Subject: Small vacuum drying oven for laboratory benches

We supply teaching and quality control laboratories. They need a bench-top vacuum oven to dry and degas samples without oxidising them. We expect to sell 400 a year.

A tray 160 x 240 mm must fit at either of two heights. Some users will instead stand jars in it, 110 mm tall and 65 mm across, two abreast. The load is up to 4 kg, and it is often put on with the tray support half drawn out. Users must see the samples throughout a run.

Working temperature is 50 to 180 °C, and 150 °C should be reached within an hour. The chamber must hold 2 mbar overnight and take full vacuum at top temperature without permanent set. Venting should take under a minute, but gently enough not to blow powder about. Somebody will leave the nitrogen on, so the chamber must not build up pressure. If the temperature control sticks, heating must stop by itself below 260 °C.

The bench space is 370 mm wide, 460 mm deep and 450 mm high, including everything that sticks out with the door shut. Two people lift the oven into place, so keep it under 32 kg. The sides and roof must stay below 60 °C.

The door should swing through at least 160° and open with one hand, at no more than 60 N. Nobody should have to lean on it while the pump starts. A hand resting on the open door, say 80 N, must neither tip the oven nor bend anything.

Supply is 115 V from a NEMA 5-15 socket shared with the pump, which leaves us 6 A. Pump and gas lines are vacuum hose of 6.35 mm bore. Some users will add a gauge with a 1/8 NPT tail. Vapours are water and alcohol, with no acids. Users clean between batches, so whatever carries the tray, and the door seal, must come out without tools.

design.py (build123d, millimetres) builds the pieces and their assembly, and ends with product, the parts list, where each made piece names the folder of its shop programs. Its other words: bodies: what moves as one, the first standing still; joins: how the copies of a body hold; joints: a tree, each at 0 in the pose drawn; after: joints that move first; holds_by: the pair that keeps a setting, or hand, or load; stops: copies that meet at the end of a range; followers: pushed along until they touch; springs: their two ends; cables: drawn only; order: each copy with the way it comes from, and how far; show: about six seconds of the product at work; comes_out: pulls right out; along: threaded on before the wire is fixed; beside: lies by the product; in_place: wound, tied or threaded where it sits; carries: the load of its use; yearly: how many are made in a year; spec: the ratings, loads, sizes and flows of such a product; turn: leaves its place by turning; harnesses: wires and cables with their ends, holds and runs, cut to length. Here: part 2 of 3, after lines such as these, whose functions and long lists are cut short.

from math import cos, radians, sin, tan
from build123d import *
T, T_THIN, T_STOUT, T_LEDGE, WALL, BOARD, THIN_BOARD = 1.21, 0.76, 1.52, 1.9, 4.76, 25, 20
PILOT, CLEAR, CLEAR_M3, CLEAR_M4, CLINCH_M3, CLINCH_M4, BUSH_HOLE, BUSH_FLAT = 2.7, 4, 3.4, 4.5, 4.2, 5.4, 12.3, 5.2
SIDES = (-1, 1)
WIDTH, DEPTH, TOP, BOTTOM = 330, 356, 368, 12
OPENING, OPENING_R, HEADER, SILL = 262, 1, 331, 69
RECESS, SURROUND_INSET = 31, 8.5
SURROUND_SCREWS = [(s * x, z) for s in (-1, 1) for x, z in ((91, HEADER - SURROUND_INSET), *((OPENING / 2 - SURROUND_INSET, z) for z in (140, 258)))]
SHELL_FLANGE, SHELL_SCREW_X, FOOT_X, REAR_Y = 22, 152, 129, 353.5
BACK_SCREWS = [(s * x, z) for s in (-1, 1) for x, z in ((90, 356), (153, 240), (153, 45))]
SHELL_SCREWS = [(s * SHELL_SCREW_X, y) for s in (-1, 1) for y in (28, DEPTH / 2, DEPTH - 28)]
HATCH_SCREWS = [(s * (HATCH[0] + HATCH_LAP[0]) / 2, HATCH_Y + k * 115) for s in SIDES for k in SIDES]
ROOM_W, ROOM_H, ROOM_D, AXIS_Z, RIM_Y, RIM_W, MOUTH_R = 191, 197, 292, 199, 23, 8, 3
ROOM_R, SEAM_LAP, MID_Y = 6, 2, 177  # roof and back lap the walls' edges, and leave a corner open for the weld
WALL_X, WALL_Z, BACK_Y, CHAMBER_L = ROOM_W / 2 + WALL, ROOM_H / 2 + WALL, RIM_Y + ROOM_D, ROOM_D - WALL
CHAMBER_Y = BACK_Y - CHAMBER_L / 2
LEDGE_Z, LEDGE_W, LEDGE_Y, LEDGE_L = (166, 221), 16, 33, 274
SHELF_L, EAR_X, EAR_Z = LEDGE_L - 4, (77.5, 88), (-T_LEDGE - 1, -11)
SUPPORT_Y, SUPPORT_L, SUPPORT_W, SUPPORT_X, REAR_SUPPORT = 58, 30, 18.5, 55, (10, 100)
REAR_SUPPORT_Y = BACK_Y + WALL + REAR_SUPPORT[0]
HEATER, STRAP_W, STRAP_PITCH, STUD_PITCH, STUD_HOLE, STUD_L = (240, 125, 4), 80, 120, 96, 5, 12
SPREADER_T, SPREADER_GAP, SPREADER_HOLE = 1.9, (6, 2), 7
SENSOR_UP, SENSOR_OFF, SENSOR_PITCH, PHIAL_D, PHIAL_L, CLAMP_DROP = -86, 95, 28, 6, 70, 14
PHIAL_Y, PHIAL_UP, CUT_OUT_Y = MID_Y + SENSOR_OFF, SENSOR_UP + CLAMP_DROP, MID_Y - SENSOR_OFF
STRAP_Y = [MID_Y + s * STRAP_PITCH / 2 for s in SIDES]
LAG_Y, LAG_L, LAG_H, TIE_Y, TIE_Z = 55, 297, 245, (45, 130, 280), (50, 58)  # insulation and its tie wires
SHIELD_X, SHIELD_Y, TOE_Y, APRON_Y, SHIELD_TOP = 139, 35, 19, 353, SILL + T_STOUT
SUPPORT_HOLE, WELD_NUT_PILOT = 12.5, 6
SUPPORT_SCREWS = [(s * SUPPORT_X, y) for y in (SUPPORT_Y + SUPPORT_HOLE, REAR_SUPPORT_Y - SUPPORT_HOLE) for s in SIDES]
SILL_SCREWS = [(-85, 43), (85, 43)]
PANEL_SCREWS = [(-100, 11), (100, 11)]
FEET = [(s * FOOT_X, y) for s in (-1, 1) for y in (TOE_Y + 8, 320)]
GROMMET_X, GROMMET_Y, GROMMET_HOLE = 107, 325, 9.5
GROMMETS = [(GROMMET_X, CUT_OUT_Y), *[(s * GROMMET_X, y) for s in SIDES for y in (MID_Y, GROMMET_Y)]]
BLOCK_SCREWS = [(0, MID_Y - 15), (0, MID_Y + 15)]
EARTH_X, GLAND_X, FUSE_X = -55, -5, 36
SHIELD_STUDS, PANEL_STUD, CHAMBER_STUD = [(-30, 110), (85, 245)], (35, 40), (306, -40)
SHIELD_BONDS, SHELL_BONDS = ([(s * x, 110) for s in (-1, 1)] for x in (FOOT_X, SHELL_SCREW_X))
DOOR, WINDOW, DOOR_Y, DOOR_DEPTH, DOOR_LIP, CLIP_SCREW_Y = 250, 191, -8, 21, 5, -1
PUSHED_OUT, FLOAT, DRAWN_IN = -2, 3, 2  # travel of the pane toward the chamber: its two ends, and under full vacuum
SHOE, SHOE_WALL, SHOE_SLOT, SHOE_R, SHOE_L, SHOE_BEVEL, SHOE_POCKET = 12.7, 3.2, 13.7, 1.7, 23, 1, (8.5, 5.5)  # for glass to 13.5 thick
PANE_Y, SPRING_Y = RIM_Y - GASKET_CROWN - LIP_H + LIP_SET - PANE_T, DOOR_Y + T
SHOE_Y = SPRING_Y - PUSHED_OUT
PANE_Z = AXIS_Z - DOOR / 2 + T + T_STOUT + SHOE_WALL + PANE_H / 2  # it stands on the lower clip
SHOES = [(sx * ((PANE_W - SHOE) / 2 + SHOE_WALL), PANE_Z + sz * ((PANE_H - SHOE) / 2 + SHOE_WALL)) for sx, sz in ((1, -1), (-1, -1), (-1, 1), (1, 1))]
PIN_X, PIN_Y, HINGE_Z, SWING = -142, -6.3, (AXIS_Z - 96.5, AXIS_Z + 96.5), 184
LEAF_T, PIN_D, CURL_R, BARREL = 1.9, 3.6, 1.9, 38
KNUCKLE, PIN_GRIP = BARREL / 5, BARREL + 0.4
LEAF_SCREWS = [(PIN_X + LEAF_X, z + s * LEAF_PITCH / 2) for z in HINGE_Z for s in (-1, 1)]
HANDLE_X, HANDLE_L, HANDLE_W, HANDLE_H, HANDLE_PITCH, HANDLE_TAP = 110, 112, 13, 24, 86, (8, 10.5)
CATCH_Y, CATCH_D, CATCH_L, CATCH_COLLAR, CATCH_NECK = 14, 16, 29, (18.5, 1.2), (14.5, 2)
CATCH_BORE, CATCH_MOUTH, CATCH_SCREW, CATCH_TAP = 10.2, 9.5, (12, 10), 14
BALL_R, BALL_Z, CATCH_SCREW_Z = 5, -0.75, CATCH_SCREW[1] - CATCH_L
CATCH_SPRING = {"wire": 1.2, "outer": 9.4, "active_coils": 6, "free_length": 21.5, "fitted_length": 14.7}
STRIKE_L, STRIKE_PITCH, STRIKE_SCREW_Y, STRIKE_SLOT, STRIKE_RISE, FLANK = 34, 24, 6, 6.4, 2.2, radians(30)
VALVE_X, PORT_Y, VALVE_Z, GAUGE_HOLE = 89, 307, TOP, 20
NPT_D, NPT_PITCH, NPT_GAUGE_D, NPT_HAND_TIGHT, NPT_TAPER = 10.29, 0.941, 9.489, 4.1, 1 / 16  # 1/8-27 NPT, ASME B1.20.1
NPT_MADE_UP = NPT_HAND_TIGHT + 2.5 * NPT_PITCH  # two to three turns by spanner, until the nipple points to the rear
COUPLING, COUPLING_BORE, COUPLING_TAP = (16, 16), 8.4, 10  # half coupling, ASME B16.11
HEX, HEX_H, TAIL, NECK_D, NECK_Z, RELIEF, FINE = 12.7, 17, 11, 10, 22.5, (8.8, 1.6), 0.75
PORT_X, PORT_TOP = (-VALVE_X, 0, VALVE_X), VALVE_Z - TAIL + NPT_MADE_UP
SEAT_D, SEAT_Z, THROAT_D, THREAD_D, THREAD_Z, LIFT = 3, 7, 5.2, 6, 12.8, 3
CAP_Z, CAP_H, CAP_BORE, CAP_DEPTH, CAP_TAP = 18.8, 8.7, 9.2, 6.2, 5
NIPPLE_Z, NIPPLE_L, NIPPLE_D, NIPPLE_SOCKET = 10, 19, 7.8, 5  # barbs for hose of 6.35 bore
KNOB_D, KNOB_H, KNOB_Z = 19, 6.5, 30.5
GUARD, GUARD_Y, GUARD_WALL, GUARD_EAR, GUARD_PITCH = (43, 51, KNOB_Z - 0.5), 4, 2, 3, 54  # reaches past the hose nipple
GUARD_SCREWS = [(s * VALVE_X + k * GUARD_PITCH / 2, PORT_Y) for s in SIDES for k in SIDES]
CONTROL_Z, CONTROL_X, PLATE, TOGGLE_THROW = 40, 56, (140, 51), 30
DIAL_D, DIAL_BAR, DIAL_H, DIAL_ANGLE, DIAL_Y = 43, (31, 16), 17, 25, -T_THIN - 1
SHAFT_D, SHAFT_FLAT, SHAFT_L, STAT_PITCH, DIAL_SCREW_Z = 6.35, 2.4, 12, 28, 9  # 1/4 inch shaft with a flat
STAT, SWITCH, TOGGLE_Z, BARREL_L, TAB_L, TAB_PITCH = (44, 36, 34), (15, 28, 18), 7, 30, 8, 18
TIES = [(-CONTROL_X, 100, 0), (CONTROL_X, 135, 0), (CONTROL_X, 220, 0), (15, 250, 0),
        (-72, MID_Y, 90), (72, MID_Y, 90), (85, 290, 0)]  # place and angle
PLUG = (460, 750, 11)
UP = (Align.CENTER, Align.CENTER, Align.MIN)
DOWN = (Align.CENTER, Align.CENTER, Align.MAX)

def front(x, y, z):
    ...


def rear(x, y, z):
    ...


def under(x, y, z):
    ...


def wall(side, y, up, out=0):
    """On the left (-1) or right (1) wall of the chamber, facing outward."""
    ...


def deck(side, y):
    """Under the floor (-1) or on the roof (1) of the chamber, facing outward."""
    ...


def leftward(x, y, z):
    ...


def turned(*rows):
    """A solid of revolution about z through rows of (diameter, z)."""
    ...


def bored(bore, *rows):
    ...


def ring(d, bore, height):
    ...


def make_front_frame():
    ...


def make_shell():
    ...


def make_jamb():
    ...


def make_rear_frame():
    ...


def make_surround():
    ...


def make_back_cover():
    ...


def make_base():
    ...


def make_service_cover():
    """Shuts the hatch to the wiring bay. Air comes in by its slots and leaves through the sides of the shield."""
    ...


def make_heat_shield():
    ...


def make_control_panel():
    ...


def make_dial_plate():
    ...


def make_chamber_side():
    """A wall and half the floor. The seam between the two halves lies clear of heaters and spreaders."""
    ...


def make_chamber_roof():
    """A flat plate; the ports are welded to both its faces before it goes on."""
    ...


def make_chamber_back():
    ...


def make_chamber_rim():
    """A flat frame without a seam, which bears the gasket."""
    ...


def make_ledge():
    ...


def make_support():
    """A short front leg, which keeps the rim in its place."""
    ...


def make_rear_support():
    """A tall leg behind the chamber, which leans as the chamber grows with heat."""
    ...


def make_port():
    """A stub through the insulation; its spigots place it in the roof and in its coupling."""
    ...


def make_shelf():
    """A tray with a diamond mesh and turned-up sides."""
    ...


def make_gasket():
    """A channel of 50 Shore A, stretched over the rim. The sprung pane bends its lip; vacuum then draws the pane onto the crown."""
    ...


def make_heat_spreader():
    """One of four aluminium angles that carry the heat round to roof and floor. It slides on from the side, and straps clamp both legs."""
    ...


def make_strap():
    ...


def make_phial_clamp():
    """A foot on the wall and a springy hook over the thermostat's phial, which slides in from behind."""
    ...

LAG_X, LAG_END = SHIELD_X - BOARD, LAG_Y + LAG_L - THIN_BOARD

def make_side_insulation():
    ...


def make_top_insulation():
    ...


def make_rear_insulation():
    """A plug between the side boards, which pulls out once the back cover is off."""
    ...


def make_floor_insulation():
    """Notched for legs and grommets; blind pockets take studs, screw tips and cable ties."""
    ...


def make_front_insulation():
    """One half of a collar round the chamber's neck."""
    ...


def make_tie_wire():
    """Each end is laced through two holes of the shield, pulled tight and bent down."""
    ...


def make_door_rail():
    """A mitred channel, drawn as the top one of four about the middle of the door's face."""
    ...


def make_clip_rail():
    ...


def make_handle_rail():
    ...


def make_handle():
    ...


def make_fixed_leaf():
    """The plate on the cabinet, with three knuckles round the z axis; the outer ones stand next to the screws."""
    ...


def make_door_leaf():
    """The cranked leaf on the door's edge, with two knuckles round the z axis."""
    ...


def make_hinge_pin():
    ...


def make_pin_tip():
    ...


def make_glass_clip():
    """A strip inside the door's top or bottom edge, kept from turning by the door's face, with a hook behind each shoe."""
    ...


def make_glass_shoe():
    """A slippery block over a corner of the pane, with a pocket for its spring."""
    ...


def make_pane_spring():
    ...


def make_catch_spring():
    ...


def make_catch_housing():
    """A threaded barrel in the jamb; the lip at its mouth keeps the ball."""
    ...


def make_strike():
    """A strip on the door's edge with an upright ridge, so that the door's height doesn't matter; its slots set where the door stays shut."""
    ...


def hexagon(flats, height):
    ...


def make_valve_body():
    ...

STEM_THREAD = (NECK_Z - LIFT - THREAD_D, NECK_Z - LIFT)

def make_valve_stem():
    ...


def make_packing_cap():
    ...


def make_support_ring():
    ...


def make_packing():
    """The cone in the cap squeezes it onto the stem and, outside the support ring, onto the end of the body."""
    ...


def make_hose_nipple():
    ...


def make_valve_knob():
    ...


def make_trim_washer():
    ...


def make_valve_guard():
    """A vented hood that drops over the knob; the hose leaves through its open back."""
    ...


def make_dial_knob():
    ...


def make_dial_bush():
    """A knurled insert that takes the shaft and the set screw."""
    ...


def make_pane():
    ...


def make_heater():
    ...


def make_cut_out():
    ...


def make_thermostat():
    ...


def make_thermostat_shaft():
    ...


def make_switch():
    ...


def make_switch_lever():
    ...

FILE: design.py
def make_pilot_lamp():
    with BuildPart() as lamp:
        add(turned((10, -BARREL_L), (10, -12), (12, -12), (12, 0), (17, 0), (17, 3), (14.5, 3), (13.5, 13)))
        fillet(lamp.edges().sort_by(Axis.Z)[-1], 5)
    return lamp.part


def make_fuse_holder():
    with BuildPart() as holder:
        add(turned((11, -BARREL_L), (11, -10), (12, -10), (12, 0), (16, 0), (16, 3), (12, 3), (12, 10)))
        with Locations((BUSH_FLAT + 1, 0, 0)):
            Box(2, 12, BARREL_L, align=DOWN, mode=Mode.SUBTRACT)
        with Locations((0, 0, -BARREL_L)), GridLocations(0, 8, 1, 2):
            Box(4.8, 0.5, TAB_L, align=DOWN)
    return holder.part


def make_terminal_block():
    with BuildPart() as block:
        Box(20, 40, 3, align=UP)
        Box(20, 21, 22, align=UP)
        with GridLocations(0, 30, 1, 2):
            Hole(CLEAR / 2)
    return block.part


def make_plug():
    """NEMA 5-15P, moulded on the cord."""
    with BuildPart() as plug:
        for x, wide, high in ((0, 10, 10), (14, 16, 14), (22, 26, 22), (42, 26, 22)):
            with BuildSketch(Plane.YZ.offset(x)):
                RectangleRounded(wide, high, 4.5)
        loft(ruled=True)
        with Locations((50, 0, 5)), GridLocations(0, 12.7, 1, 2):
            Box(16, 1.5, 6.35)
        with Locations((52, 0, -6.9)):
            Cylinder(2.4, 20, rotation=(0, 90, 0))
    return plug.part


def make_coupling():
    with BuildPart() as coupling:
        Cylinder(COUPLING[0] / 2, COUPLING[1], align=DOWN)
        CounterBoreHole(COUPLING_BORE / 2, NPT_D / 2, COUPLING_TAP)
    return coupling.part


def make_port_cover():
    """A soft cap in the roof hole over the gauge port's plug."""
    with BuildPart() as cover:
        add(turned((GAUGE_HOLE - 1, -2.8), (GAUGE_HOLE + 1.4, -T), (GAUGE_HOLE, -T), (GAUGE_HOLE, 0), (26, 0), (25, 1.6)))
        Cylinder(8, 2.8, align=DOWN, mode=Mode.SUBTRACT)
    return cover.part


def make_gland():
    with BuildPart() as gland:
        add(turned((16, -8), (16, 0), (15.2, 0), (15.2, 5.5), (21.2, 5.5), (21.2, 19), (15.2, 25)))
        add(hexagon(19, 3.5))
        Hole(3.9)
    return gland.part


def make_foot():
    with BuildPart() as foot:
        Cone(10, 8.5, BOTTOM - T, align=UP)
        with Locations((0, 0, BOTTOM - T)):
            CounterBoreHole(2.1, 4.75, BOTTOM - T - 5)
    return foot.part


def screw(d, length, head, height, point=0.5):
    with BuildPart() as piece:
        add(turned((d - point, -length), (d, point - length), (d, 0), (head, 0), (head, height)))
        fillet(piece.edges().sort_by(Axis.Z)[-1], height * 0.6)
        with Locations((0, 0, height)), PolarLocations(0, 2, 45, 180):
            Box(head * 0.55, d / 5, height, mode=Mode.SUBTRACT)
    return piece.part


def socket_screw(key, *rows):
    with BuildPart() as piece:
        add(turned(*rows))
        with Locations(under(0, 0, 0)):
            add(hexagon(key, key * 0.6), mode=Mode.SUBTRACT)
    return piece.part


def nut(d, flats, height):
    with BuildPart() as piece:
        add(hexagon(flats, height))
        Hole(d / 2)
    return piece.part


STRAPS = [  # place on the chamber, and the thickness under the strap
    *[(wall(s, y, 0), SPREADER_T + HEATER[2]) for s in SIDES for y in STRAP_Y],
    *[(deck(s, y), SPREADER_T) for s in SIDES for y in STRAP_Y],
]
STUDS = [  # place on the chamber, and the thickness under the spring washer
    *[(place * Pos(0, k * STUD_PITCH / 2), t + T_STOUT) for place, t in STRAPS for k in SIDES],
    *[(wall(s, y + k * SENSOR_PITCH / 2, SENSOR_UP), SPREADER_T + T_THIN) for s, y in zip(SIDES, (PHIAL_Y, CUT_OUT_Y)) for k in SIDES],
]
WELD_STUDS = [*[place for place, _ in STUDS], wall(1, *CHAMBER_STUD)]

if __name__ == "__main__":
    chamber, door, dial = Pos(0, CHAMBER_Y, AXIS_Z), front(0, DOOR_Y, AXIS_Z), front(0, DIAL_Y, CONTROL_Z) * Rot(0, 0, DIAL_ANGLE)
    catch, apron = leftward(OPENING / 2, CATCH_Y, AXIS_Z), APRON_Y - T_STOUT
    valves, hinges = [Pos(s * VALVE_X, PORT_Y, VALVE_Z) for s in SIDES], [Pos(PIN_X, PIN_Y, z) for z in HINGE_Z]
    clips = [Pos(0, 0, AXIS_Z) * Rot(0, turn, 0) for turn in (0, 180)]
    strike_screws = [leftward(DOOR / 2, STRIKE_SCREW_Y, AXIS_Z + s * STRIKE_PITCH / 2) for s in SIDES]
    small_clinch_nut, weld_stud = bored(3, (CLINCH_M3, -0.9), (CLINCH_M3, 0), (6.3, 0), (6.3, 1.5)), turned((5.5, 0), (5.5, 0.7), (4, 0.7), (4, STUD_L))
    sheet_screw, pan_screw = screw(3.5, 9.5, 6.6, 2.9, 2.8), screw(4, 8, 8, 3.1)
    clinch_nut, hex_nut, panel_nut = bored(4, (CLINCH_M4, -0.9), (CLINCH_M4, 0), (7.9, 0), (7.9, 2)), nut(4, 7, 3.2), nut(12, 14, 2.4)
    grommet = bored(6.5, (13, -1.5), (13, 0), (GROMMET_HOLE, 0), (GROMMET_HOLE, T_STOUT), (13, T_STOUT), (13, T_STOUT + 1.5))
    earths = [(front(EARTH_X, APRON_Y, CONTROL_Z), T_STOUT), *[(under(x, y, SHIELD_TOP), T_STOUT) for x, y in SHIELD_STUDS], (under(*PANEL_STUD, SILL), T)]
    lugs = [*earths, (WELD_STUDS[-1], 0.7)]
    toothed_washer, weld_nut = ring(8, 4.3, 0.5), nut(4, 9, 3.5) + under(0, 0, 0) * ring(WELD_NUT_PILOT, 4, 0.65)
    assembly = Compound(children=[
        Location() * make_shell(),  # Shell-1
        Location() * make_front_frame(),  # Front frame-1
        Pos(0, RECESS + 2 * T, 0) * make_jamb(),  # Jamb-1
        Pos(0, REAR_Y, 0) * make_rear_frame(),  # Rear frame-1
        front(0, RECESS + T, 0) * make_surround(),  # Surround-1
        front(0, REAR_Y + T, 0) * make_back_cover(),  # Back cover-1
        Pos(0, 0, BOTTOM - T) * make_base(),  # Base-1
        Pos(0, 0, BOTTOM - 2 * T) * make_service_cover(),  # Service cover-1
        Location() * make_heat_shield(),  # Heat shield-1
        Location() * make_control_panel(),  # Control panel-1
        *[front(x, RECESS, z) * sheet_screw for x, z in SURROUND_SCREWS],  # Surround screw
        *[rear(x, REAR_Y + T, z) * sheet_screw for x, z in BACK_SCREWS],  # Cover screw
        *[under(x, y, BOTTOM - T) * sheet_screw for x, y in SHELL_SCREWS + PANEL_SCREWS],  # Base screw
        *[under(x, y, BOTTOM - 2 * T - 0.5) * sheet_screw for x, y in HATCH_SCREWS],  # Hatch screw
        *[under(x, y, SILL - T) * sheet_screw for x, y in SILL_SCREWS],  # Shield screw
        *[under(x, y, SILL - 3) * sheet_screw for x, y in BLOCK_SCREWS],  # Shield screw
        *[under(x, y, BOTTOM - T) * make_foot() for x, y in FEET],  # Foot
        *[under(x, y, BOTTOM - T - 5) * screw(4, 12, 8, 3.1) for x, y in FEET],  # Foot screw
        *[Pos(x, y, BOTTOM + T_STOUT) * clinch_nut for x, y in FEET + SHIELD_BONDS],  # Clinch nut
        *[rear(x, T, z) * clinch_nut for x, z in LEAF_SCREWS],  # Clinch nut
        *[Pos(x, y, BOTTOM + T) * clinch_nut for x, y in SHELL_BONDS],  # Clinch nut

        *[chamber * Rot(0, 0, turn) * make_chamber_side() for turn in (180, 0)],  # Chamber side
        chamber * Pos(0, 0, ROOM_H / 2) * make_chamber_roof(),  # Chamber roof-1
        rear(0, BACK_Y, AXIS_Z) * make_chamber_back(),  # Chamber back-1
        rear(0, RIM_Y, AXIS_Z) * make_chamber_rim(),  # Chamber rim-1
        *[Pos(s * ROOM_W / 2, LEDGE_Y + LEDGE_L / 2, z) * Rot(0, 0, 90 - 90 * s) * make_ledge() for z in LEDGE_Z for s in SIDES],  # Ledge
        *[Pos(s * SUPPORT_X, SUPPORT_Y, SHIELD_TOP) * make_support() for s in SIDES],  # Support
        *[Pos(s * SUPPORT_X, REAR_SUPPORT_Y, SHIELD_TOP) * Rot(0, 0, 180) * make_rear_support() for s in SIDES],  # Rear support
        *[under(x, y, SILL - 0.5) * pan_screw for x, y in SUPPORT_SCREWS],  # Support screw
        *[Pos(x, y, SHIELD_TOP + T_LEDGE) * weld_nut for x, y in SUPPORT_SCREWS],  # Support nut
        *[Pos(x, PORT_Y, AXIS_Z + WALL_Z) * make_port() for x in PORT_X],  # Port
        *[Pos(x, PORT_Y, PORT_TOP) * make_coupling() for x in PORT_X],  # Coupling
        Pos(0, PORT_Y, PORT_TOP - NPT_MADE_UP + 7.5) * socket_screw(4.76, (NPT_D, -7.5), (NPT_D, 0)),  # Gauge plug-1
        Pos(0, LEDGE_Y + SHELF_L / 2, LEDGE_Z[1]) * make_shelf(),  # Shelf-1
        front(0, RIM_Y, AXIS_Z) * make_gasket(),  # Gasket-1

        *[Pos(0, MID_Y, AXIS_Z) * Rot(turn) * make_heat_spreader() for turn in ((0, 180, 0), (0, 0, 180), (180, 0, 0), (0, 0, 0))],  # Heat spreader
        *[wall(s, MID_Y, 0, SPREADER_T) * make_heater() for s in SIDES],  # Heater
        *[place * Pos(0, 0, t) * make_strap() for place, t in STRAPS],  # Strap
        *[place * weld_stud for place in WELD_STUDS],  # Weld stud
        *[place * Pos(0, 0, t) * ring(9, 4.3, 1) for place, t in STUDS],  # Spring washer
        *[place * Pos(0, 0, t + 1) * hex_nut for place, t in STUDS],  # Nut
        wall(-1, PHIAL_Y, PHIAL_UP, SPREADER_T + PHIAL_D / 2) * Rot(0, 90, 0) * turned((PHIAL_D, -PHIAL_L / 2), (PHIAL_D, PHIAL_L / 2)),  # Sensing phial-1
        wall(-1, PHIAL_Y, PHIAL_UP, SPREADER_T) * make_phial_clamp(),  # Phial clamp-1
        wall(1, CUT_OUT_Y, SENSOR_UP, SPREADER_T) * make_cut_out(),  # Cut-out-1
        *[wall(s, LAG_Y + LAG_L / 2, SHIELD_TOP - AXIS_Z, LAG_X - WALL_X) * make_side_insulation() for s in SIDES],  # Side insulation
        Pos(0, LAG_Y, SHIELD_TOP + LAG_H) * make_top_insulation(),  # Top insulation-1
        Pos(0, 0, SHIELD_TOP) * make_floor_insulation(),  # Floor insulation-1
        front(0, LAG_Y + LAG_L, SHIELD_TOP) * make_rear_insulation(),  # Rear insulation-1
        *[front(0, y, SHIELD_TOP) * Rot(0, turn, 0) * make_front_insulation() for y, turn in ((LAG_Y - THIN_BOARD, 180), (LAG_Y, 0))],  # Front insulation
        *[Pos(0, y, 0) * make_tie_wire() for y in TIE_Y],  # Tie wire

        door * Rot(0, 0, 90) * make_door_rail(),  # Door rail-1
        *[door * Rot(0, 0, angle) * make_clip_rail() for angle in (0, 180)],  # Clip rail
        door * Rot(0, 0, -90) * make_handle_rail(),  # Handle rail-1
        door * Pos(HANDLE_X, 0, 0) * make_handle(),  # Handle-1
        *[rear(HANDLE_X, DOOR_Y + T, AXIS_Z + s * HANDLE_PITCH / 2) * pan_screw for s in SIDES],  # Handle screw
        rear(0, PANE_Y, PANE_Z) * make_pane(),  # Pane-1
        *[rear(x, SHOE_Y, z) * Rot(0, 0, 90 * n) * make_glass_shoe() for n, (x, z) in enumerate(SHOES)],  # Glass shoe
        *[rear(x, SPRING_Y, z) * make_pane_spring() for x, z in SHOES],  # Pane spring
        *[place * make_glass_clip() for place in clips],  # Glass clip
        *[place * under(0, CLIP_SCREW_Y, DOOR / 2 - T - T_STOUT) * small_clinch_nut for place in clips],  # Clip nut
        *[place * Pos(0, CLIP_SCREW_Y, DOOR / 2) * screw(3, 5, 5.6, 2.4) for place in clips],  # Clip screw
        *[place * make_fixed_leaf() for place in hinges],  # Fixed leaf
        *[place * make_door_leaf() for place in hinges],  # Door leaf
        *[place * make_hinge_pin() for place in hinges],  # Hinge pin
        *[place * Rot(turn, 0, 0) * Pos(0, 0, PIN_GRIP / 2) * make_pin_tip() for place in hinges for turn in (0, 180)],  # Pin tip
        *[front(x, -LEAF_T, z) * pan_screw for x, z in LEAF_SCREWS],  # Hinge screw
        catch * make_catch_housing(),  # Catch housing-1
        catch * under(0, 0, -T) * nut(CATCH_D, 19, 4),  # Catch nut-1
        catch * Pos(0, 0, BALL_Z) * Sphere(BALL_R),  # Catch ball-1
        catch * Pos(0, 0, CATCH_SCREW_Z) * make_catch_spring(),  # Catch spring-1
        catch * under(0, 0, -CATCH_L) * socket_screw(6, (10.8, -10), (12, -9.4), (12, 0)),  # Catch screw-1
        Pos(DOOR / 2, 0, AXIS_Z) * make_strike(),  # Strike-1
        *[place * under(0, 0, -T) * screw(3, 4, 5.6, 2.4) for place in strike_screws],  # Strike screw
        *[place * Pos(0, 0, T) * small_clinch_nut for place in strike_screws],  # Strike nut

        *[place * make_valve_body() for place in valves],  # Valve body
        *[place * make_valve_stem() for place in valves],  # Valve stem
        *[place * Pos(0, 0, NECK_Z) * make_support_ring() for place in valves],  # Support ring
        *[place * Pos(0, 0, NECK_Z) * make_packing() for place in valves],  # Packing
        *[place * Pos(0, 0, CAP_Z) * Rot(0, 0, 30) * make_packing_cap() for place in valves],  # Packing cap
        *[place * Pos(0, 0, KNOB_Z) * make_valve_knob() for place in valves],  # Valve knob
        *[place * rear(0, HEX / 2, NIPPLE_Z) * make_hose_nipple() for place in valves],  # Hose nipple
        *[place * make_trim_washer() for place in valves],  # Trim washer
        *[place * make_valve_guard() for place in valves],  # Valve guard
        *[Pos(x, y, TOP + GUARD_EAR) * sheet_screw for x, y in GUARD_SCREWS],  # Guard screw
        Pos(0, PORT_Y, TOP) * make_port_cover(),  # Port cover-1

        front(0, 0, CONTROL_Z) * make_dial_plate(),  # Dial plate-1
        front(0, T, CONTROL_Z) * make_thermostat(),  # Thermostat-1
        dial * make_thermostat_shaft(),  # Thermostat shaft-1
        *[front(s * STAT_PITCH / 2, -T_THIN, CONTROL_Z) * screw(4, 8, 7.6, 2.2) for s in SIDES],  # Thermostat screw
        dial * make_dial_knob(),  # Dial knob-1
        dial * make_dial_bush(),  # Dial bush-1
        dial * front(0, -SHAFT_FLAT - 8, DIAL_SCREW_Z) * socket_screw(2, (3.1, -8), (4, -7.5), (4, 0)),  # Dial screw-1
        front(CONTROL_X, T, CONTROL_Z) * make_switch(),  # Switch-1
        front(CONTROL_X, T - TOGGLE_Z, CONTROL_Z) * Rot(-TOGGLE_THROW / 2, 0, 0) * make_switch_lever(),  # Switch lever-1
        front(CONTROL_X, -T_THIN, CONTROL_Z) * panel_nut,  # Panel nut-1
        front(-CONTROL_X, -T_THIN, CONTROL_Z) * make_pilot_lamp(),  # Pilot lamp-1
        rear(-CONTROL_X, T, CONTROL_Z) * panel_nut,  # Panel nut-2
        rear(FUSE_X, APRON_Y, CONTROL_Z) * make_fuse_holder(),  # Fuse holder-1
        front(FUSE_X, apron, CONTROL_Z) * panel_nut,  # Panel nut-3
        rear(GLAND_X, APRON_Y, CONTROL_Z) * make_gland(),  # Cable gland-1
        front(GLAND_X, apron, CONTROL_Z) * nut(16, 20, 4),  # Gland nut-1
        *[place * turned((4, 0), (4, 12)) for place, _ in earths],  # Earth stud
        *[place * Pos(0, 0, t + 0.8) * toothed_washer for place, t in lugs],  # Toothed washer
        *[place * Pos(0, 0, t + 1.3) * hex_nut for place, t in lugs],  # Earth nut
        *[under(x, y, BOTTOM - T) * toothed_washer for x, y in SHIELD_BONDS + SHELL_BONDS],  # Toothed washer
        *[under(x, y, SILL) * toothed_washer for x, y in SUPPORT_SCREWS],  # Toothed washer
        *[under(x, y, BOTTOM - 2 * T) * toothed_washer for x, y in HATCH_SCREWS],  # Toothed washer
        *[under(x, y, BOTTOM - T - 0.5) * pan_screw for x, y in SHIELD_BONDS + SHELL_BONDS],  # Bonding screw
        under(0, MID_Y, SILL) * make_terminal_block(),  # Terminal block-1
        *[Pos(x, y, SILL) * grommet for x, y in GROMMETS],  # Grommet
        Pos(PLUG) * make_plug(),  # Plug-1
    ])


def copies(name, last, first=1):
    return [f"{name}-{n}" for n in range(first, last + 1)]


def made(material, finish, *names, **words):
    return {name: {"folder": name.lower().replace(" ", "_"), "material": material, "finish": finish, **words} for name in names}


def bought(what, *names, **words):
    return {name: {"bought": what, **words} for name in names}


def thread(male, d, pitch, start, end, x=0):
    return {"male": male, "d": d, "pitch": pitch, "from": [x, 0, start], "to": [x, 0, end]}


def put(names, way, travel=40):
    return {"put": [names] if isinstance(names, str) else names, "from": way, "travel": travel}


def group(name, first, *steps):
    return {"group": name, "steps": [{"put": [first]}, *steps]}


def end(copy, by, at, out, **words):
    return {"on": copy, "by": by, "at": at, "out": out, **words}


def cable_tie(n):
    x, y, angle = TIES[n]
    return {"tie": "Heat shield-1", "at": [x, y, SILL - 2.2], "along": RIGHT if angle else BEHIND}


def plate_under(stud):
    return "Chamber roof-1" if stud.position.Z > AXIS_Z + ROOM_H / 2 else "Chamber side-1" if stud.position.X < 0 else "Chamber side-2"


def block_end(side, drop, along=0):
    """Clamps of the terminal block: the front pole is the heaters' live, the rear one neutral."""
    return end("Terminal block-1", "screw", [side * 10, MID_Y + along, SILL - drop], [side, 0, 0], row=BEHIND, pitch=10)


LEFT, RIGHT, AHEAD, BEHIND, BELOW, ABOVE = [-1, 0, 0], [1, 0, 0], [0, -1, 0], [0, 1, 0], [0, 0, -1], [0, 0, 1]
GREY, STAINLESS, TURNS = "#9a9e9f paint", "stainless steel 304", 360 * LIFT / FINE
VALVES = {"vacuum": (1, -VALVE_X), "vent": (2, VALVE_X)}
HEATER_LEAD_Z = AXIS_Z - HEATER[1] / 2
STAT_TAB_Y, SWITCH_TAB_Y, FUSE_TAB_Y = T + STAT[2] + TAB_L, T + SWITCH[2] + TAB_L, APRON_Y - BARREL_L - TAB_L
LIVE, NEUTRAL, AMPS, WIRED_AFTER = "AWG18 PTFE black", "AWG18 PTFE white", 4.8, "Shield screw-1"
WALLS = [*copies("Chamber side", 2), "Chamber roof-1"]
VESSEL, LEGS = [*WALLS, "Chamber back-1"], copies("Support", 2) + copies("Rear support", 2)
STUD_WAYS = [(LEFT, (1, 2, 3, 4, 17, 18)), (RIGHT, (5, 6, 7, 8, 19, 20)), (BELOW, (9, 10, 11, 12)), (ABOVE, (13, 14, 15, 16))]

product = {
    "name": "Bench-top vacuum oven",
    "yearly": 400,
    "pieces": {
        **made("steel DC01", GREY, "Shell", "Front frame", "Jamb", "Rear frame", "Back cover", "Base", "Control panel"),
        **made("steel DC01", GREY, "Door rail", "Clip rail", "Handle rail"),
        **made("steel DC01", "black enamel paint", "Surround"),
        **made("galvanised steel DX51D", "zinc steel", "Heat shield", "Service cover"),
        **made(STAINLESS, "stainless steel", "Chamber side", "Chamber roof", "Chamber back", "Chamber rim", "Ledge", "Support", "Rear support"),
        **made(STAINLESS, "stainless steel", "Port", "Strap", "Tie wire", "Fixed leaf", "Door leaf", "Glass clip"),
        **made("stainless spring steel 301", "stainless steel", "Pane spring", "Catch spring"),
        **made(STAINLESS, "stainless steel", "Phial clamp", flexible=True),
        **made("stainless steel 303", "stainless steel", "Hinge pin", "Pin tip", "Support ring", "Trim washer"),
        **made("brass C260", "brass", "Strike"),
        **made("brass C360", "brass", "Catch housing", threads=[
            thread(True, CATCH_D, 1, -CATCH_NECK[1], -CATCH_L), thread(False, CATCH_SCREW[0], 1.75, -CATCH_L, CATCH_TAP - CATCH_L)]),
        **made("stainless steel 303", "stainless steel", "Valve stem", threads=[thread(True, THREAD_D, FINE, *STEM_THREAD)]),
        **made("brass C360", "nickel", "Valve body", threads=[
            thread(True, NPT_D, NPT_PITCH, -RELIEF[1], -TAIL), thread(True, NECK_D, FINE, HEX_H + RELIEF[1], NECK_Z), thread(False, THREAD_D, FINE, NECK_Z, THREAD_Z)]),
        **made("brass C360", "nickel", "Packing cap", threads=[thread(False, NECK_D, FINE, 0, CAP_TAP)]),
        **made("brass C360", "nickel", "Hose nipple"),
        **made("brass C360", "brass", "Dial bush"),
        **made("brass CC754S", "chrome", "Handle"),
        **made("aluminium 5052-H32", "aluminium", "Shelf", "Dial plate"),
        **made("aluminium 1050-H14", "aluminium", "Heat spreader"),
        **made("PTFE", "white plastic", "Packing", "Glass shoe"),
        **made("bakelite", "black plastic", "Dial knob"),
        **made("PA6-GF30", "black plastic", "Valve knob", "Valve guard"),
        **made("silicone", "#9c3f26 rubber", "Gasket"),
        **made("ceramic fibre board", "white felt", "Side insulation", "Top insulation", "Floor insulation", "Rear insulation", "Front insulation"),
        **bought("TAPPING 3.5x9.5", "Cover screw", "Base screw", "Hatch screw", "Shield screw"),
        **bought("TAPPING 3.5x9.5", "Surround screw", "Guard screw", finish="blackened steel"),
        **bought("ISO7045 M4x8", "Support screw", "Bonding screw", "Handle screw", "Hinge screw"),
        **bought("ISO7045 M4x12", "Foot screw"),
        **bought("ISO7045 M3x5", "Clip screw"),
        **bought("ISO7380 M4x8", "Thermostat screw"),
        **bought("ISO7045 M3x4", "Strike screw"),
        **bought("ISO4026 M12x10", "Catch screw"),
        **bought("ISO4026 M4x8", "Dial screw"),
        **bought("ISO4032 M4", "Nut", "Earth nut"),
        **bought("conical spring washer DIN 6796 for M4, stainless", "Spring washer", material="stainless spring steel 301", finish="stainless steel"),
        **bought("CLINCH M4", "Clinch nut"),
        **bought("CLINCH M3", "Strike nut", "Clip nut"),
        **bought("STUD M4x12", "Earth stud"),
        **bought("BALL 10", "Catch ball"),
        **bought("weld stud ISO 13918 M4x12, stainless", "Weld stud", material=STAINLESS, finish="stainless steel", threads=[thread(True, 4, 0.7, 0.7, 12)]),
        **bought("weld nut DIN 929 M4, stainless", "Support nut", material=STAINLESS, finish="stainless steel", threads=[thread(False, 4, 0.7, -0.65, 3.5)]),
        **bought("weld-on half coupling 1/8 NPT, class 3000, stainless", "Coupling", material=STAINLESS, finish="stainless steel",
                 threads=[thread(False, NPT_D, NPT_PITCH, 0, -COUPLING_TAP)]),
        **bought("hex socket pipe plug 1/8 NPT, stainless", "Gauge plug", material=STAINLESS, finish="blackened steel", threads=[thread(True, NPT_D, NPT_PITCH, 0, -7.5)]),
        **bought("tempered glass 239 x 236 x 12.7, edges ground", "Pane", material="glass", finish="clear", grams=1790),
        **bought("screw-on rubber foot 20 x 11", "Foot", material="rubber", finish="black rubber"),
        **bought("silicone grommet for a 9.5 hole", "Grommet", material="silicone", finish="black rubber"),
        **bought("silicone snap-in cover for a 20 hole", "Port cover", material="silicone", finish="black rubber"),
        **bought("mica plate heater 115 V 275 W, with leads", "Heater", finish="stainless steel", grams=380),
        **bought("ceramic bimetal thermal cut-out 230 C 250 V 10 A, with leads", "Cut-out", finish="white ceramic", grams=12),
        **bought("hydraulic thermostat 40 to 200 C, 250 V 16 A", "Thermostat", finish="zinc steel", grams=80,
                 threads=[thread(False, 4, 0.7, 0, -8, s * STAT_PITCH / 2) for s in SIDES]),
        **bought("hydraulic thermostat 40 to 200 C, 250 V 16 A", "Thermostat shaft", finish="zinc steel", grams=6),
        **bought("thermostat's sensing phial 6 x 70 on its capillary", "Sensing phial", material="copper", finish="copper", grams=10),
        **bought("toggle switch 125 V 15 A", "Switch", finish="nickel", grams=22, threads=[thread(True, 12, 0.75, 0, TOGGLE_Z + 1)]),
        **bought("toggle switch 125 V 15 A", "Switch lever", finish="chrome", grams=2),
        **bought("neon pilot lamp 115 V 0.3 W, with leads", "Pilot lamp", finish="#e8e2d4 plastic", grams=9, threads=[thread(True, 12, 0.75, 0, -12)]),
        **bought("panel fuse holder 5 x 20 with fuse 250 V 6.3 A", "Fuse holder", finish="black plastic", grams=10, threads=[thread(True, 12, 0.75, 0, -10)]),
        **bought("panel nut M12x0.75", "Panel nut", finish="nickel", threads=[thread(False, 12, 0.75, 0, 2.4)]),
        **bought("panel nut M16x1", "Catch nut", finish="nickel", threads=[thread(False, CATCH_D, 1, 0, 4)]),
        **bought("toothed lock washer DIN 6798 for M4", "Toothed washer", finish="zinc steel"),
        **bought("GLAND M16", "Cable gland"),
        **bought("gland lock nut M16x1.5", "Gland nut", finish="nickel", threads=[thread(False, 16, 1.5, 0, 4)]),
        **bought("porcelain terminal block, 2 poles of 4 clamps, 250 V 16 A", "Terminal block", material="porcelain", finish="white ceramic", grams=25),
        **bought("mains plug NEMA 5-15P, moulded on its cord", "Plug", finish="black plastic", grams=35),
    },
    "bodies": {
        "cabinet": [],
        "door": ["Door rail-1", "Handle rail-1", "Handle-1", "Strike-1", *copies("Pin tip", 4), *copies("Pane spring", 4),
                 *[c for name in ("Clip rail", "Door leaf", "Hinge pin", "Handle screw", "Strike screw", "Strike nut") for c in copies(name, 2)],
                 *[c for name in ("Glass clip", "Clip screw", "Clip nut") for c in copies(name, 2)]],
        "pane": ["Pane-1", *copies("Glass shoe", 4)],
        "ball": ["Catch ball-1"],
        "shelf": ["Shelf-1"],
        "dial": ["Dial knob-1", "Dial bush-1", "Dial screw-1", "Thermostat shaft-1"],
        "toggle": ["Switch lever-1"],
        **{f"{name} needle": [f"Valve stem-{n}", f"Valve knob-{n}"] for name, (n, _) in VALVES.items()},
    },
    "joins": [
        # TIG seams, dressed flush
        ["Front frame-1", "Shell-1", "weld"], ["Jamb-1", "Front frame-1", "weld"],
        *[[c, upright, "weld"] for c in copies("Clip rail", 2) for upright in ("Door rail-1", "Handle rail-1")],
        # Vacuum-tight TIG seams, sealed from the inside; all but the rim's are welded outside too. The floor's is dressed flush, and the rim flat
        ["Chamber side-1", "Chamber side-2", "weld"], *[["Chamber roof-1", c, "weld"] for c in copies("Chamber side", 2)],
        *[[plate, c, "weld"] for plate in ("Chamber back-1", "Chamber rim-1") for c in WALLS],
        *[[c, "Chamber roof-1", "weld"] for c in copies("Port", 3)],
        # Vacuum-tight TIG fillets
        *[[f"Coupling-{n}", f"Port-{n}", "weld"] for n in (1, 2, 3)],
        # TIG stitches
        *[[c, f"Chamber side-{n}", "weld"] for n in (1, 2) for c in (f"Ledge-{n}", f"Ledge-{n + 2}", f"Support-{n}")],
        *[[c, "Chamber back-1", "weld"] for c in copies("Rear support", 2)],
        # Spot, projection and stud welds
        ["Rear frame-1", "Shell-1", "weld"],
        *[[f"Support nut-{n}", c, "weld"] for n, c in enumerate(LEGS, 1)],
        *[[c, "Door rail-1", "weld"] for c in copies("Door leaf", 2)],
        *[[f"Weld stud-{n}", plate_under(stud), "weld"] for n, stud in enumerate(WELD_STUDS, 1)],
        # Silver-brazed by torch, then plated
        *[[f"Hose nipple-{n}", f"Valve body-{n}", "solder"] for n in (1, 2)],
        # On knurls
        *[[f"Valve knob-{n}", f"Valve stem-{n}", "press"] for n in (1, 2)],
        *[[tip, f"Hinge pin-{n}", "press"] for n in (1, 2) for tip in copies("Pin tip", 2 * n, 2 * n - 1)],
        # Self-clinching
        *[[c, "Heat shield-1", "press"] for c in copies("Clinch nut", 6) + copies("Earth stud", 3)],
        *[[c, "Front frame-1", "press"] for c in copies("Clinch nut", 10, 7)],
        *[[c, "Shell-1", "press"] for c in copies("Clinch nut", 12, 11)],
        *[[c, "Handle rail-1", "press"] for c in copies("Strike nut", 2)],
        *[[f"Clip nut-{n}", f"Glass clip-{n}", "press"] for n in (1, 2)],
        ["Earth stud-4", "Control panel-1", "press"],
        # Pipe threads take PTFE tape, and the screws of door, catch and strike take thread lock; neither is listed
        ["Gasket-1", "Chamber rim-1", "press"],
        *[[c, "Heat shield-1", "snap"] for c in copies("Grommet", 5)],
        ["Port cover-1", "Shell-1", "snap"],
        ["Phial clamp-1", "Sensing phial-1", "clamp"], ["Dial knob-1", "Dial bush-1", "overmould"],
        *[[c, "Heat shield-1", "rests"] for c in ("Floor insulation-1", "Rear insulation-1", *copies("Side insulation", 2))],
        *[[c, "Shell-1", "rests"] for c in copies("Trim washer", 2)],
        *[[c, "Heat shield-1", "tie"] for c in copies("Tie wire", 3)],
        *[[c, "Top insulation-1", "tie"] for c in copies("Tie wire", 3, 2)],
        *[["Tie wire-1", c, "tie"] for c in copies("Front insulation", 2)],
    ],
    "joints": [
        {"name": "door", "type": "hinge", "on": "cabinet", "moves": "door", "at": [PIN_X, PIN_Y, AXIS_Z], "axis": BELOW, "range": [0, SWING],
         "holds_by": ["Catch ball-1", "Strike-1"]},
        # The pane has its whole travel with the door open; shut, the gasket ends it
        {"name": "float", "type": "slide", "on": "door", "moves": "pane", "at": [0, PANE_Y, PANE_Z], "axis": BEHIND, "range": [PUSHED_OUT, FLOAT],
         "after": {"door": 30}},
        {"name": "catch", "type": "slide", "on": "cabinet", "moves": "ball", "at": [OPENING / 2 - BALL_Z, CATCH_Y, AXIS_Z], "axis": LEFT, "range": [-3, 0.1]},
        # The shelf is loaded half drawn; it stays level until its ears leave the ledges, and is then carried by hand
        {"name": "shelf", "type": "slide", "on": "cabinet", "moves": "shelf", "at": [0, LEDGE_Y, LEDGE_Z[1]], "axis": AHEAD,
         "range": [LEDGE_Y + LEDGE_L - BACK_Y, 130], "comes_out": True, "after": {"door": 110}},
        {"name": "dial", "type": "hinge", "on": "cabinet", "moves": "dial", "at": [0, DIAL_Y, CONTROL_Z], "axis": BEHIND, "range": [-150, 150],
         "holds_by": ["Thermostat shaft-1", "Thermostat-1"]},
        {"name": "power", "type": "hinge", "on": "cabinet", "moves": "toggle", "at": [CONTROL_X, T - TOGGLE_Z, CONTROL_Z], "axis": LEFT, "range": [-TOGGLE_THROW, 0],
         "holds_by": ["Switch lever-1", "Switch-1"]},
        *[{"name": name, "type": "screw", "on": "cabinet", "moves": f"{name} needle", "at": [x, PORT_Y, VALVE_Z], "axis": ABOVE, "pitch": FINE,
           "range": [0, TURNS], "holds_by": [f"Packing-{n}", f"Valve stem-{n}"]} for name, (n, x) in VALVES.items()],
    ],
    "stops": [
        {"joint": "door", "at": 0, "between": ["Pane-1", "Gasket-1"]},
        {"joint": "door", "at": SWING, "between": ["Door leaf-1", "Fixed leaf-1"]},
        {"joint": "float", "at": PUSHED_OUT, "between": ["Glass shoe-1", "Handle rail-1"]},
        {"joint": "float", "at": FLOAT, "between": ["Glass shoe-1", "Glass clip-2"]},
        {"joint": "shelf", "at": LEDGE_Y + LEDGE_L - BACK_Y, "between": ["Shelf-1", "Chamber back-1"]},
        *[{"joint": name, "at": at, "between": [f"Valve stem-{n}", f"{stop}-{n}"]}
          for name, (n, _) in VALVES.items() for at, stop in ((0, "Valve body"), (TURNS, "Support ring"))],
    ],
    "followers": [{"joint": "catch", "between": ["Catch ball-1", "Strike-1"], "toward": 1}],
    "springs": [
        *[{"copy": f"Pane spring-{n}", "from": ["door", [x, SPRING_Y, z]], "to": ["pane", [x, SHOE_Y + SHOE_POCKET[1], z]]} for n, (x, z) in enumerate(SHOES, 1)],
        {"copy": "Catch spring-1", "from": ["cabinet", [OPENING / 2 - CATCH_SCREW_Z, CATCH_Y, AXIS_Z]],
         "to": ["ball", [OPENING / 2 - CATCH_SCREW_Z - CATCH_SPRING["fitted_length"], CATCH_Y, AXIS_Z]]},
    ],
    "cables": [{"d": 1.5, "finish": "copper", "through": [  # the thermostat's capillary, a tube that carries no current
        ["cabinet", [-WALL_X - SPREADER_T - PHIAL_D / 2, PHIAL_Y + PHIAL_L / 2, AXIS_Z + PHIAL_UP], BEHIND],
        ["cabinet", [-GROMMET_X, GROMMET_Y, SILL + 30], BELOW], ["cabinet", [-GROMMET_X, GROMMET_Y, SILL - 10], BELOW],
        ["cabinet", [-122, 285, 35], AHEAD], ["cabinet", [-122, 110, 35], AHEAD],
        ["cabinet", [-70, 50, 55], [1, -1, 0]], ["cabinet", [-STAT[0] / 2, 25, 52], RIGHT]]}],
    "harnesses": [
        {"name": "Cord", "after": WIRED_AFTER,
         "ends": {"plug": end("Plug-1", "mould", PLUG, LEFT),
                  "jacket": {"on": "Cable gland-1", "by": "strip", "at": [GLAND_X, APRON_Y - 16, CONTROL_Z], "along": AHEAD},
                  "earth": end("Earth stud-1", "ring M4", [EARTH_X, APRON_Y - T_STOUT, CONTROL_Z], RIGHT, row=AHEAD, fitted_in_place=True),
                  "fuse": end("Fuse holder-1", "spade 4.8", [FUSE_X, FUSE_TAB_Y, CONTROL_Z - 4], AHEAD, fitted_in_place=True),
                  "block": block_end(1, 17, 5)},
         "holds": {"gland": {"by": "Cable gland-1", "at": [GLAND_X, APRON_Y + 10, CONTROL_Z], "along": AHEAD}, "tie": cable_tie(3)},
         "runs": [["plug", 900, [385, 800, 4], [300, 810, 4], [320, 720, 4], [350, 640, 4], [250, 560, 4], [45, 505, 6], "gland", 26, "jacket"],
                  ["jacket", 150, [-12, 295, 42], [-35, 295, 42], "earth"], {"via": ["jacket", 90, [15, 285, 34], "fuse"], "cover": "sleeve"},
                  {"via": ["jacket", 100, "tie", 95, "block"], "cover": "sleeve"}],
         "cables": [{"kind": "3x0.82 SJT 105 C mains cable", "d": 7.8, "from": "plug", "to": "jacket",
                     "cores": [["L", "1", "1", "black", AMPS], ["N", "2", "2", "white", AMPS], ["PE", "3", "3", "green-yellow", 0]]}],
         "wires": [["L", "jacket.1", "fuse.1", "AWG18 black", AMPS], ["N", "jacket.2", "block.1", "AWG18 white", AMPS],
                   ["PE", "jacket.3", "earth.1", "AWG18 green-yellow"]]},
        {"name": "Panel earth", "after": WIRED_AFTER,
         "ends": {"shield": end("Earth stud-2", "ring M4", [*SHIELD_STUDS[0], SILL], RIGHT, row=BELOW),
                  "panel": end("Earth stud-4", "ring M4", [*PANEL_STUD, SILL - T], BEHIND, row=BELOW)},
         "runs": [["shield", 115, [25, 105, 54], "panel"]],
         "wires": [["PE", "shield.1", "panel.1", "AWG18 PTFE green-yellow"]]},
        {"name": "Chamber earth", "after": WIRED_AFTER,
         "ends": {"shield": end("Earth stud-3", "ring M4", [*SHIELD_STUDS[1], SILL], BEHIND, row=BELOW, fitted_in_place=True),
                  "chamber": end(f"Weld stud-{len(WELD_STUDS)}", "ring M4", [WALL_X + 0.7, CHAMBER_STUD[0], AXIS_Z + CHAMBER_STUD[1]], BELOW, row=RIGHT)},
         "holds": {"tie": cable_tie(6)},
         "runs": [["shield", 40, "tie", 160, [92, 318, 52], [GROMMET_X, GROMMET_Y, SILL - 8], [GROMMET_X, GROMMET_Y, SILL + 25], "chamber"]],
         "wires": [["PE", "shield.1", "chamber.1", "AWG18 PTFE green-yellow"]]},
        {"name": "Fuse to switch", "after": WIRED_AFTER,
         "ends": {"fuse": end("Fuse holder-1", "spade 4.8", [FUSE_X, FUSE_TAB_Y, CONTROL_Z + 4], AHEAD),
                  "switch": end("Switch-1", "spade 6.3", [CONTROL_X, SWITCH_TAB_Y, CONTROL_Z + TAB_PITCH / 2], BEHIND)},
         "holds": {"front": cable_tie(1), "rear": cable_tie(2)},
         "runs": [["switch", 105, "front", 87, "rear", 95, "fuse"]],
         "wires": [["L fused", "fuse.1", "switch.1", LIVE, AMPS]]},
        {"name": "Switch to thermostat", "after": WIRED_AFTER,
         "ends": {"switch": end("Switch-1", "spade 6.3", [CONTROL_X, SWITCH_TAB_Y, CONTROL_Z - TAB_PITCH / 2], BEHIND),
                  "stat": end("Thermostat-1", "spade 6.3", [0, STAT_TAB_Y, CONTROL_Z + TAB_PITCH / 2], BEHIND)},
         "runs": [["switch", 100, [28, 78, 42], "stat"]],
         "wires": [["L switched", "switch.1", "stat.1", LIVE, AMPS]]},

        {"name": "Cut-out leads", "after": WIRED_AFTER,
         "ends": {"limit": end("Cut-out-1", "lead", [GROMMET_X, CUT_OUT_Y, AXIS_Z + SENSOR_UP - 8], BELOW, row=BEHIND, pitch=3),
                  "stat": end("Thermostat-1", "spade 6.3", [0, STAT_TAB_Y, CONTROL_Z - TAB_PITCH / 2], BEHIND, fitted_in_place=True),
                  "block": block_end(1, 17, -5)},
         "holds": {"fork": {"at": [75, 105, 32], "along": [-1, 0.5, 0]}},
         "runs": [["limit", 105, [GROMMET_X, CUT_OUT_Y, SILL + 5], [GROMMET_X, CUT_OUT_Y, SILL - 8], "fork"],
                  ["fork", 115, [25, 105, 30], "stat"], ["fork", 105, [40, 150, 45], "block"]],
         "wires": [["L called", "stat.1", "limit.1", LIVE, AMPS], ["L heat", "limit.2", "block.1", LIVE, AMPS]]},
        *[{"name": f"Heater {n} leads", "after": WIRED_AFTER,
           "ends": {"heater": end(f"Heater-{n}", "lead", [s * (WALL_X + SPREADER_T + HEATER[2] / 2), MID_Y, HEATER_LEAD_Z], BELOW, row=BEHIND, pitch=6),
                    "block": block_end(s, 8)},
           "holds": {"tie": cable_tie(3 + n)},
           "runs": [["heater", 120, [s * GROMMET_X, MID_Y, SILL + 20], [s * GROMMET_X, MID_Y, SILL - 5], [s * 95, MID_Y, 55], "tie", 65, [s * 50, MID_Y, 58], "block"]],
           "wires": [["L heat", "block.1", "heater.1", LIVE, AMPS / 2], ["N", "block.2", "heater.2", NEUTRAL, AMPS / 2]]} for n, s in enumerate(SIDES, 1)],
        {"name": "Lamp leads", "after": WIRED_AFTER,
         "ends": {"lamp": end("Pilot lamp-1", "lead", [-CONTROL_X, BARREL_L - T_THIN, CONTROL_Z], BEHIND, row=RIGHT, pitch=3), "block": block_end(-1, 17)},
         "holds": {"tie": cable_tie(0)},
         "runs": [["lamp", 80, "tie", 95, "block"]],
         "wires": [["L heat", "block.1", "lamp.1", LIVE, 0.003], ["N", "block.2", "lamp.2", NEUTRAL, 0.003]]},
    ],
    "order": [
        {"put": ["Chamber side-1"]}, put(["Ledge-1", "Ledge-3"], RIGHT),
        group("right half", "Chamber side-2", put(["Ledge-2", "Ledge-4"], LEFT)), put("@right half", RIGHT),
        group("roof", "Chamber roof-1", put(copies("Port", 3), ABOVE), put(copies("Coupling", 3), ABOVE)),
        put("@roof", ABOVE), put("Chamber back-1", BEHIND), put("Chamber rim-1", AHEAD),
        *[step for n, (c, way) in enumerate(zip(LEGS, (BELOW, BELOW, BEHIND, BEHIND)), 1) for step in (
            group(f"leg {n}", c, put(f"Support nut-{n}", ABOVE, 10)), put(f"@leg {n}", way))],
        *[put([f"Weld stud-{n}" for n in numbers], way) for way, numbers in STUD_WAYS], put(f"Weld stud-{len(WELD_STUDS)}", RIGHT),
        put(copies("Heat spreader", 2), LEFT, 120), put(copies("Heat spreader", 4, 3), RIGHT, 120),
        put(["Heater-1", "Phial clamp-1"], LEFT), put(["Heater-2", "Cut-out-1"], RIGHT),
        *[put(copies("Strap", 2 * n, 2 * n - 1), way) for n, (way, _) in enumerate(STUD_WAYS, 1)],
        *[put([f"{name}-{n}" for n in numbers], way) for way, numbers in STUD_WAYS for name in ("Spring washer", "Nut")],
        put("Toothed washer-5", RIGHT), put("Earth nut-5", RIGHT),
        group("chassis", "Heat shield-1", put(copies("Clinch nut", 6) + copies("Earth stud", 3, 2), ABOVE, 15), put(["Earth stud-1", "Cable gland-1", "Fuse holder-1"], BEHIND, 50),
              put("Toothed washer-1", AHEAD), put(["Earth nut-1", "Gland nut-1", "Panel nut-3"], AHEAD, 50), put(copies("Grommet", 5), ABOVE),
              put(["Terminal block-1", *copies("Toothed washer", 3, 2)], BELOW, 80), put(copies("Shield screw", 4, 3) + copies("Earth nut", 3, 2), BELOW, 80),
              put("Floor insulation-1", ABOVE)),
        put("@chassis", BELOW), put(copies("Toothed washer", 13, 10), BELOW, 80), put(copies("Support screw", 4), BELOW, 80),
        put("Front insulation-1", LEFT, 150), put("Front insulation-2", RIGHT, 150),
        group("controls", "Control panel-1", put("Earth stud-4", ABOVE), put("Toothed washer-4", BELOW), put("Earth nut-4", BELOW),
              put("Dial plate-1", AHEAD), put(["Thermostat-1", "Thermostat shaft-1"], BEHIND, 70),
              put(["Switch-1", "Switch lever-1"], BEHIND, 70), put([*copies("Thermostat screw", 2), "Panel nut-1", "Pilot lamp-1"], AHEAD),
              put("Panel nut-2", BEHIND, 70), group("dial", "Dial bush-1", put("Dial knob-1", AHEAD)), put("@dial", AHEAD),
              put("Dial screw-1", [tan(radians(DIAL_ANGLE)), 0, -1])),
        put("@controls", AHEAD), put("Plug-1", ABOVE), put(copies("Shield screw", 2), BELOW, 80),
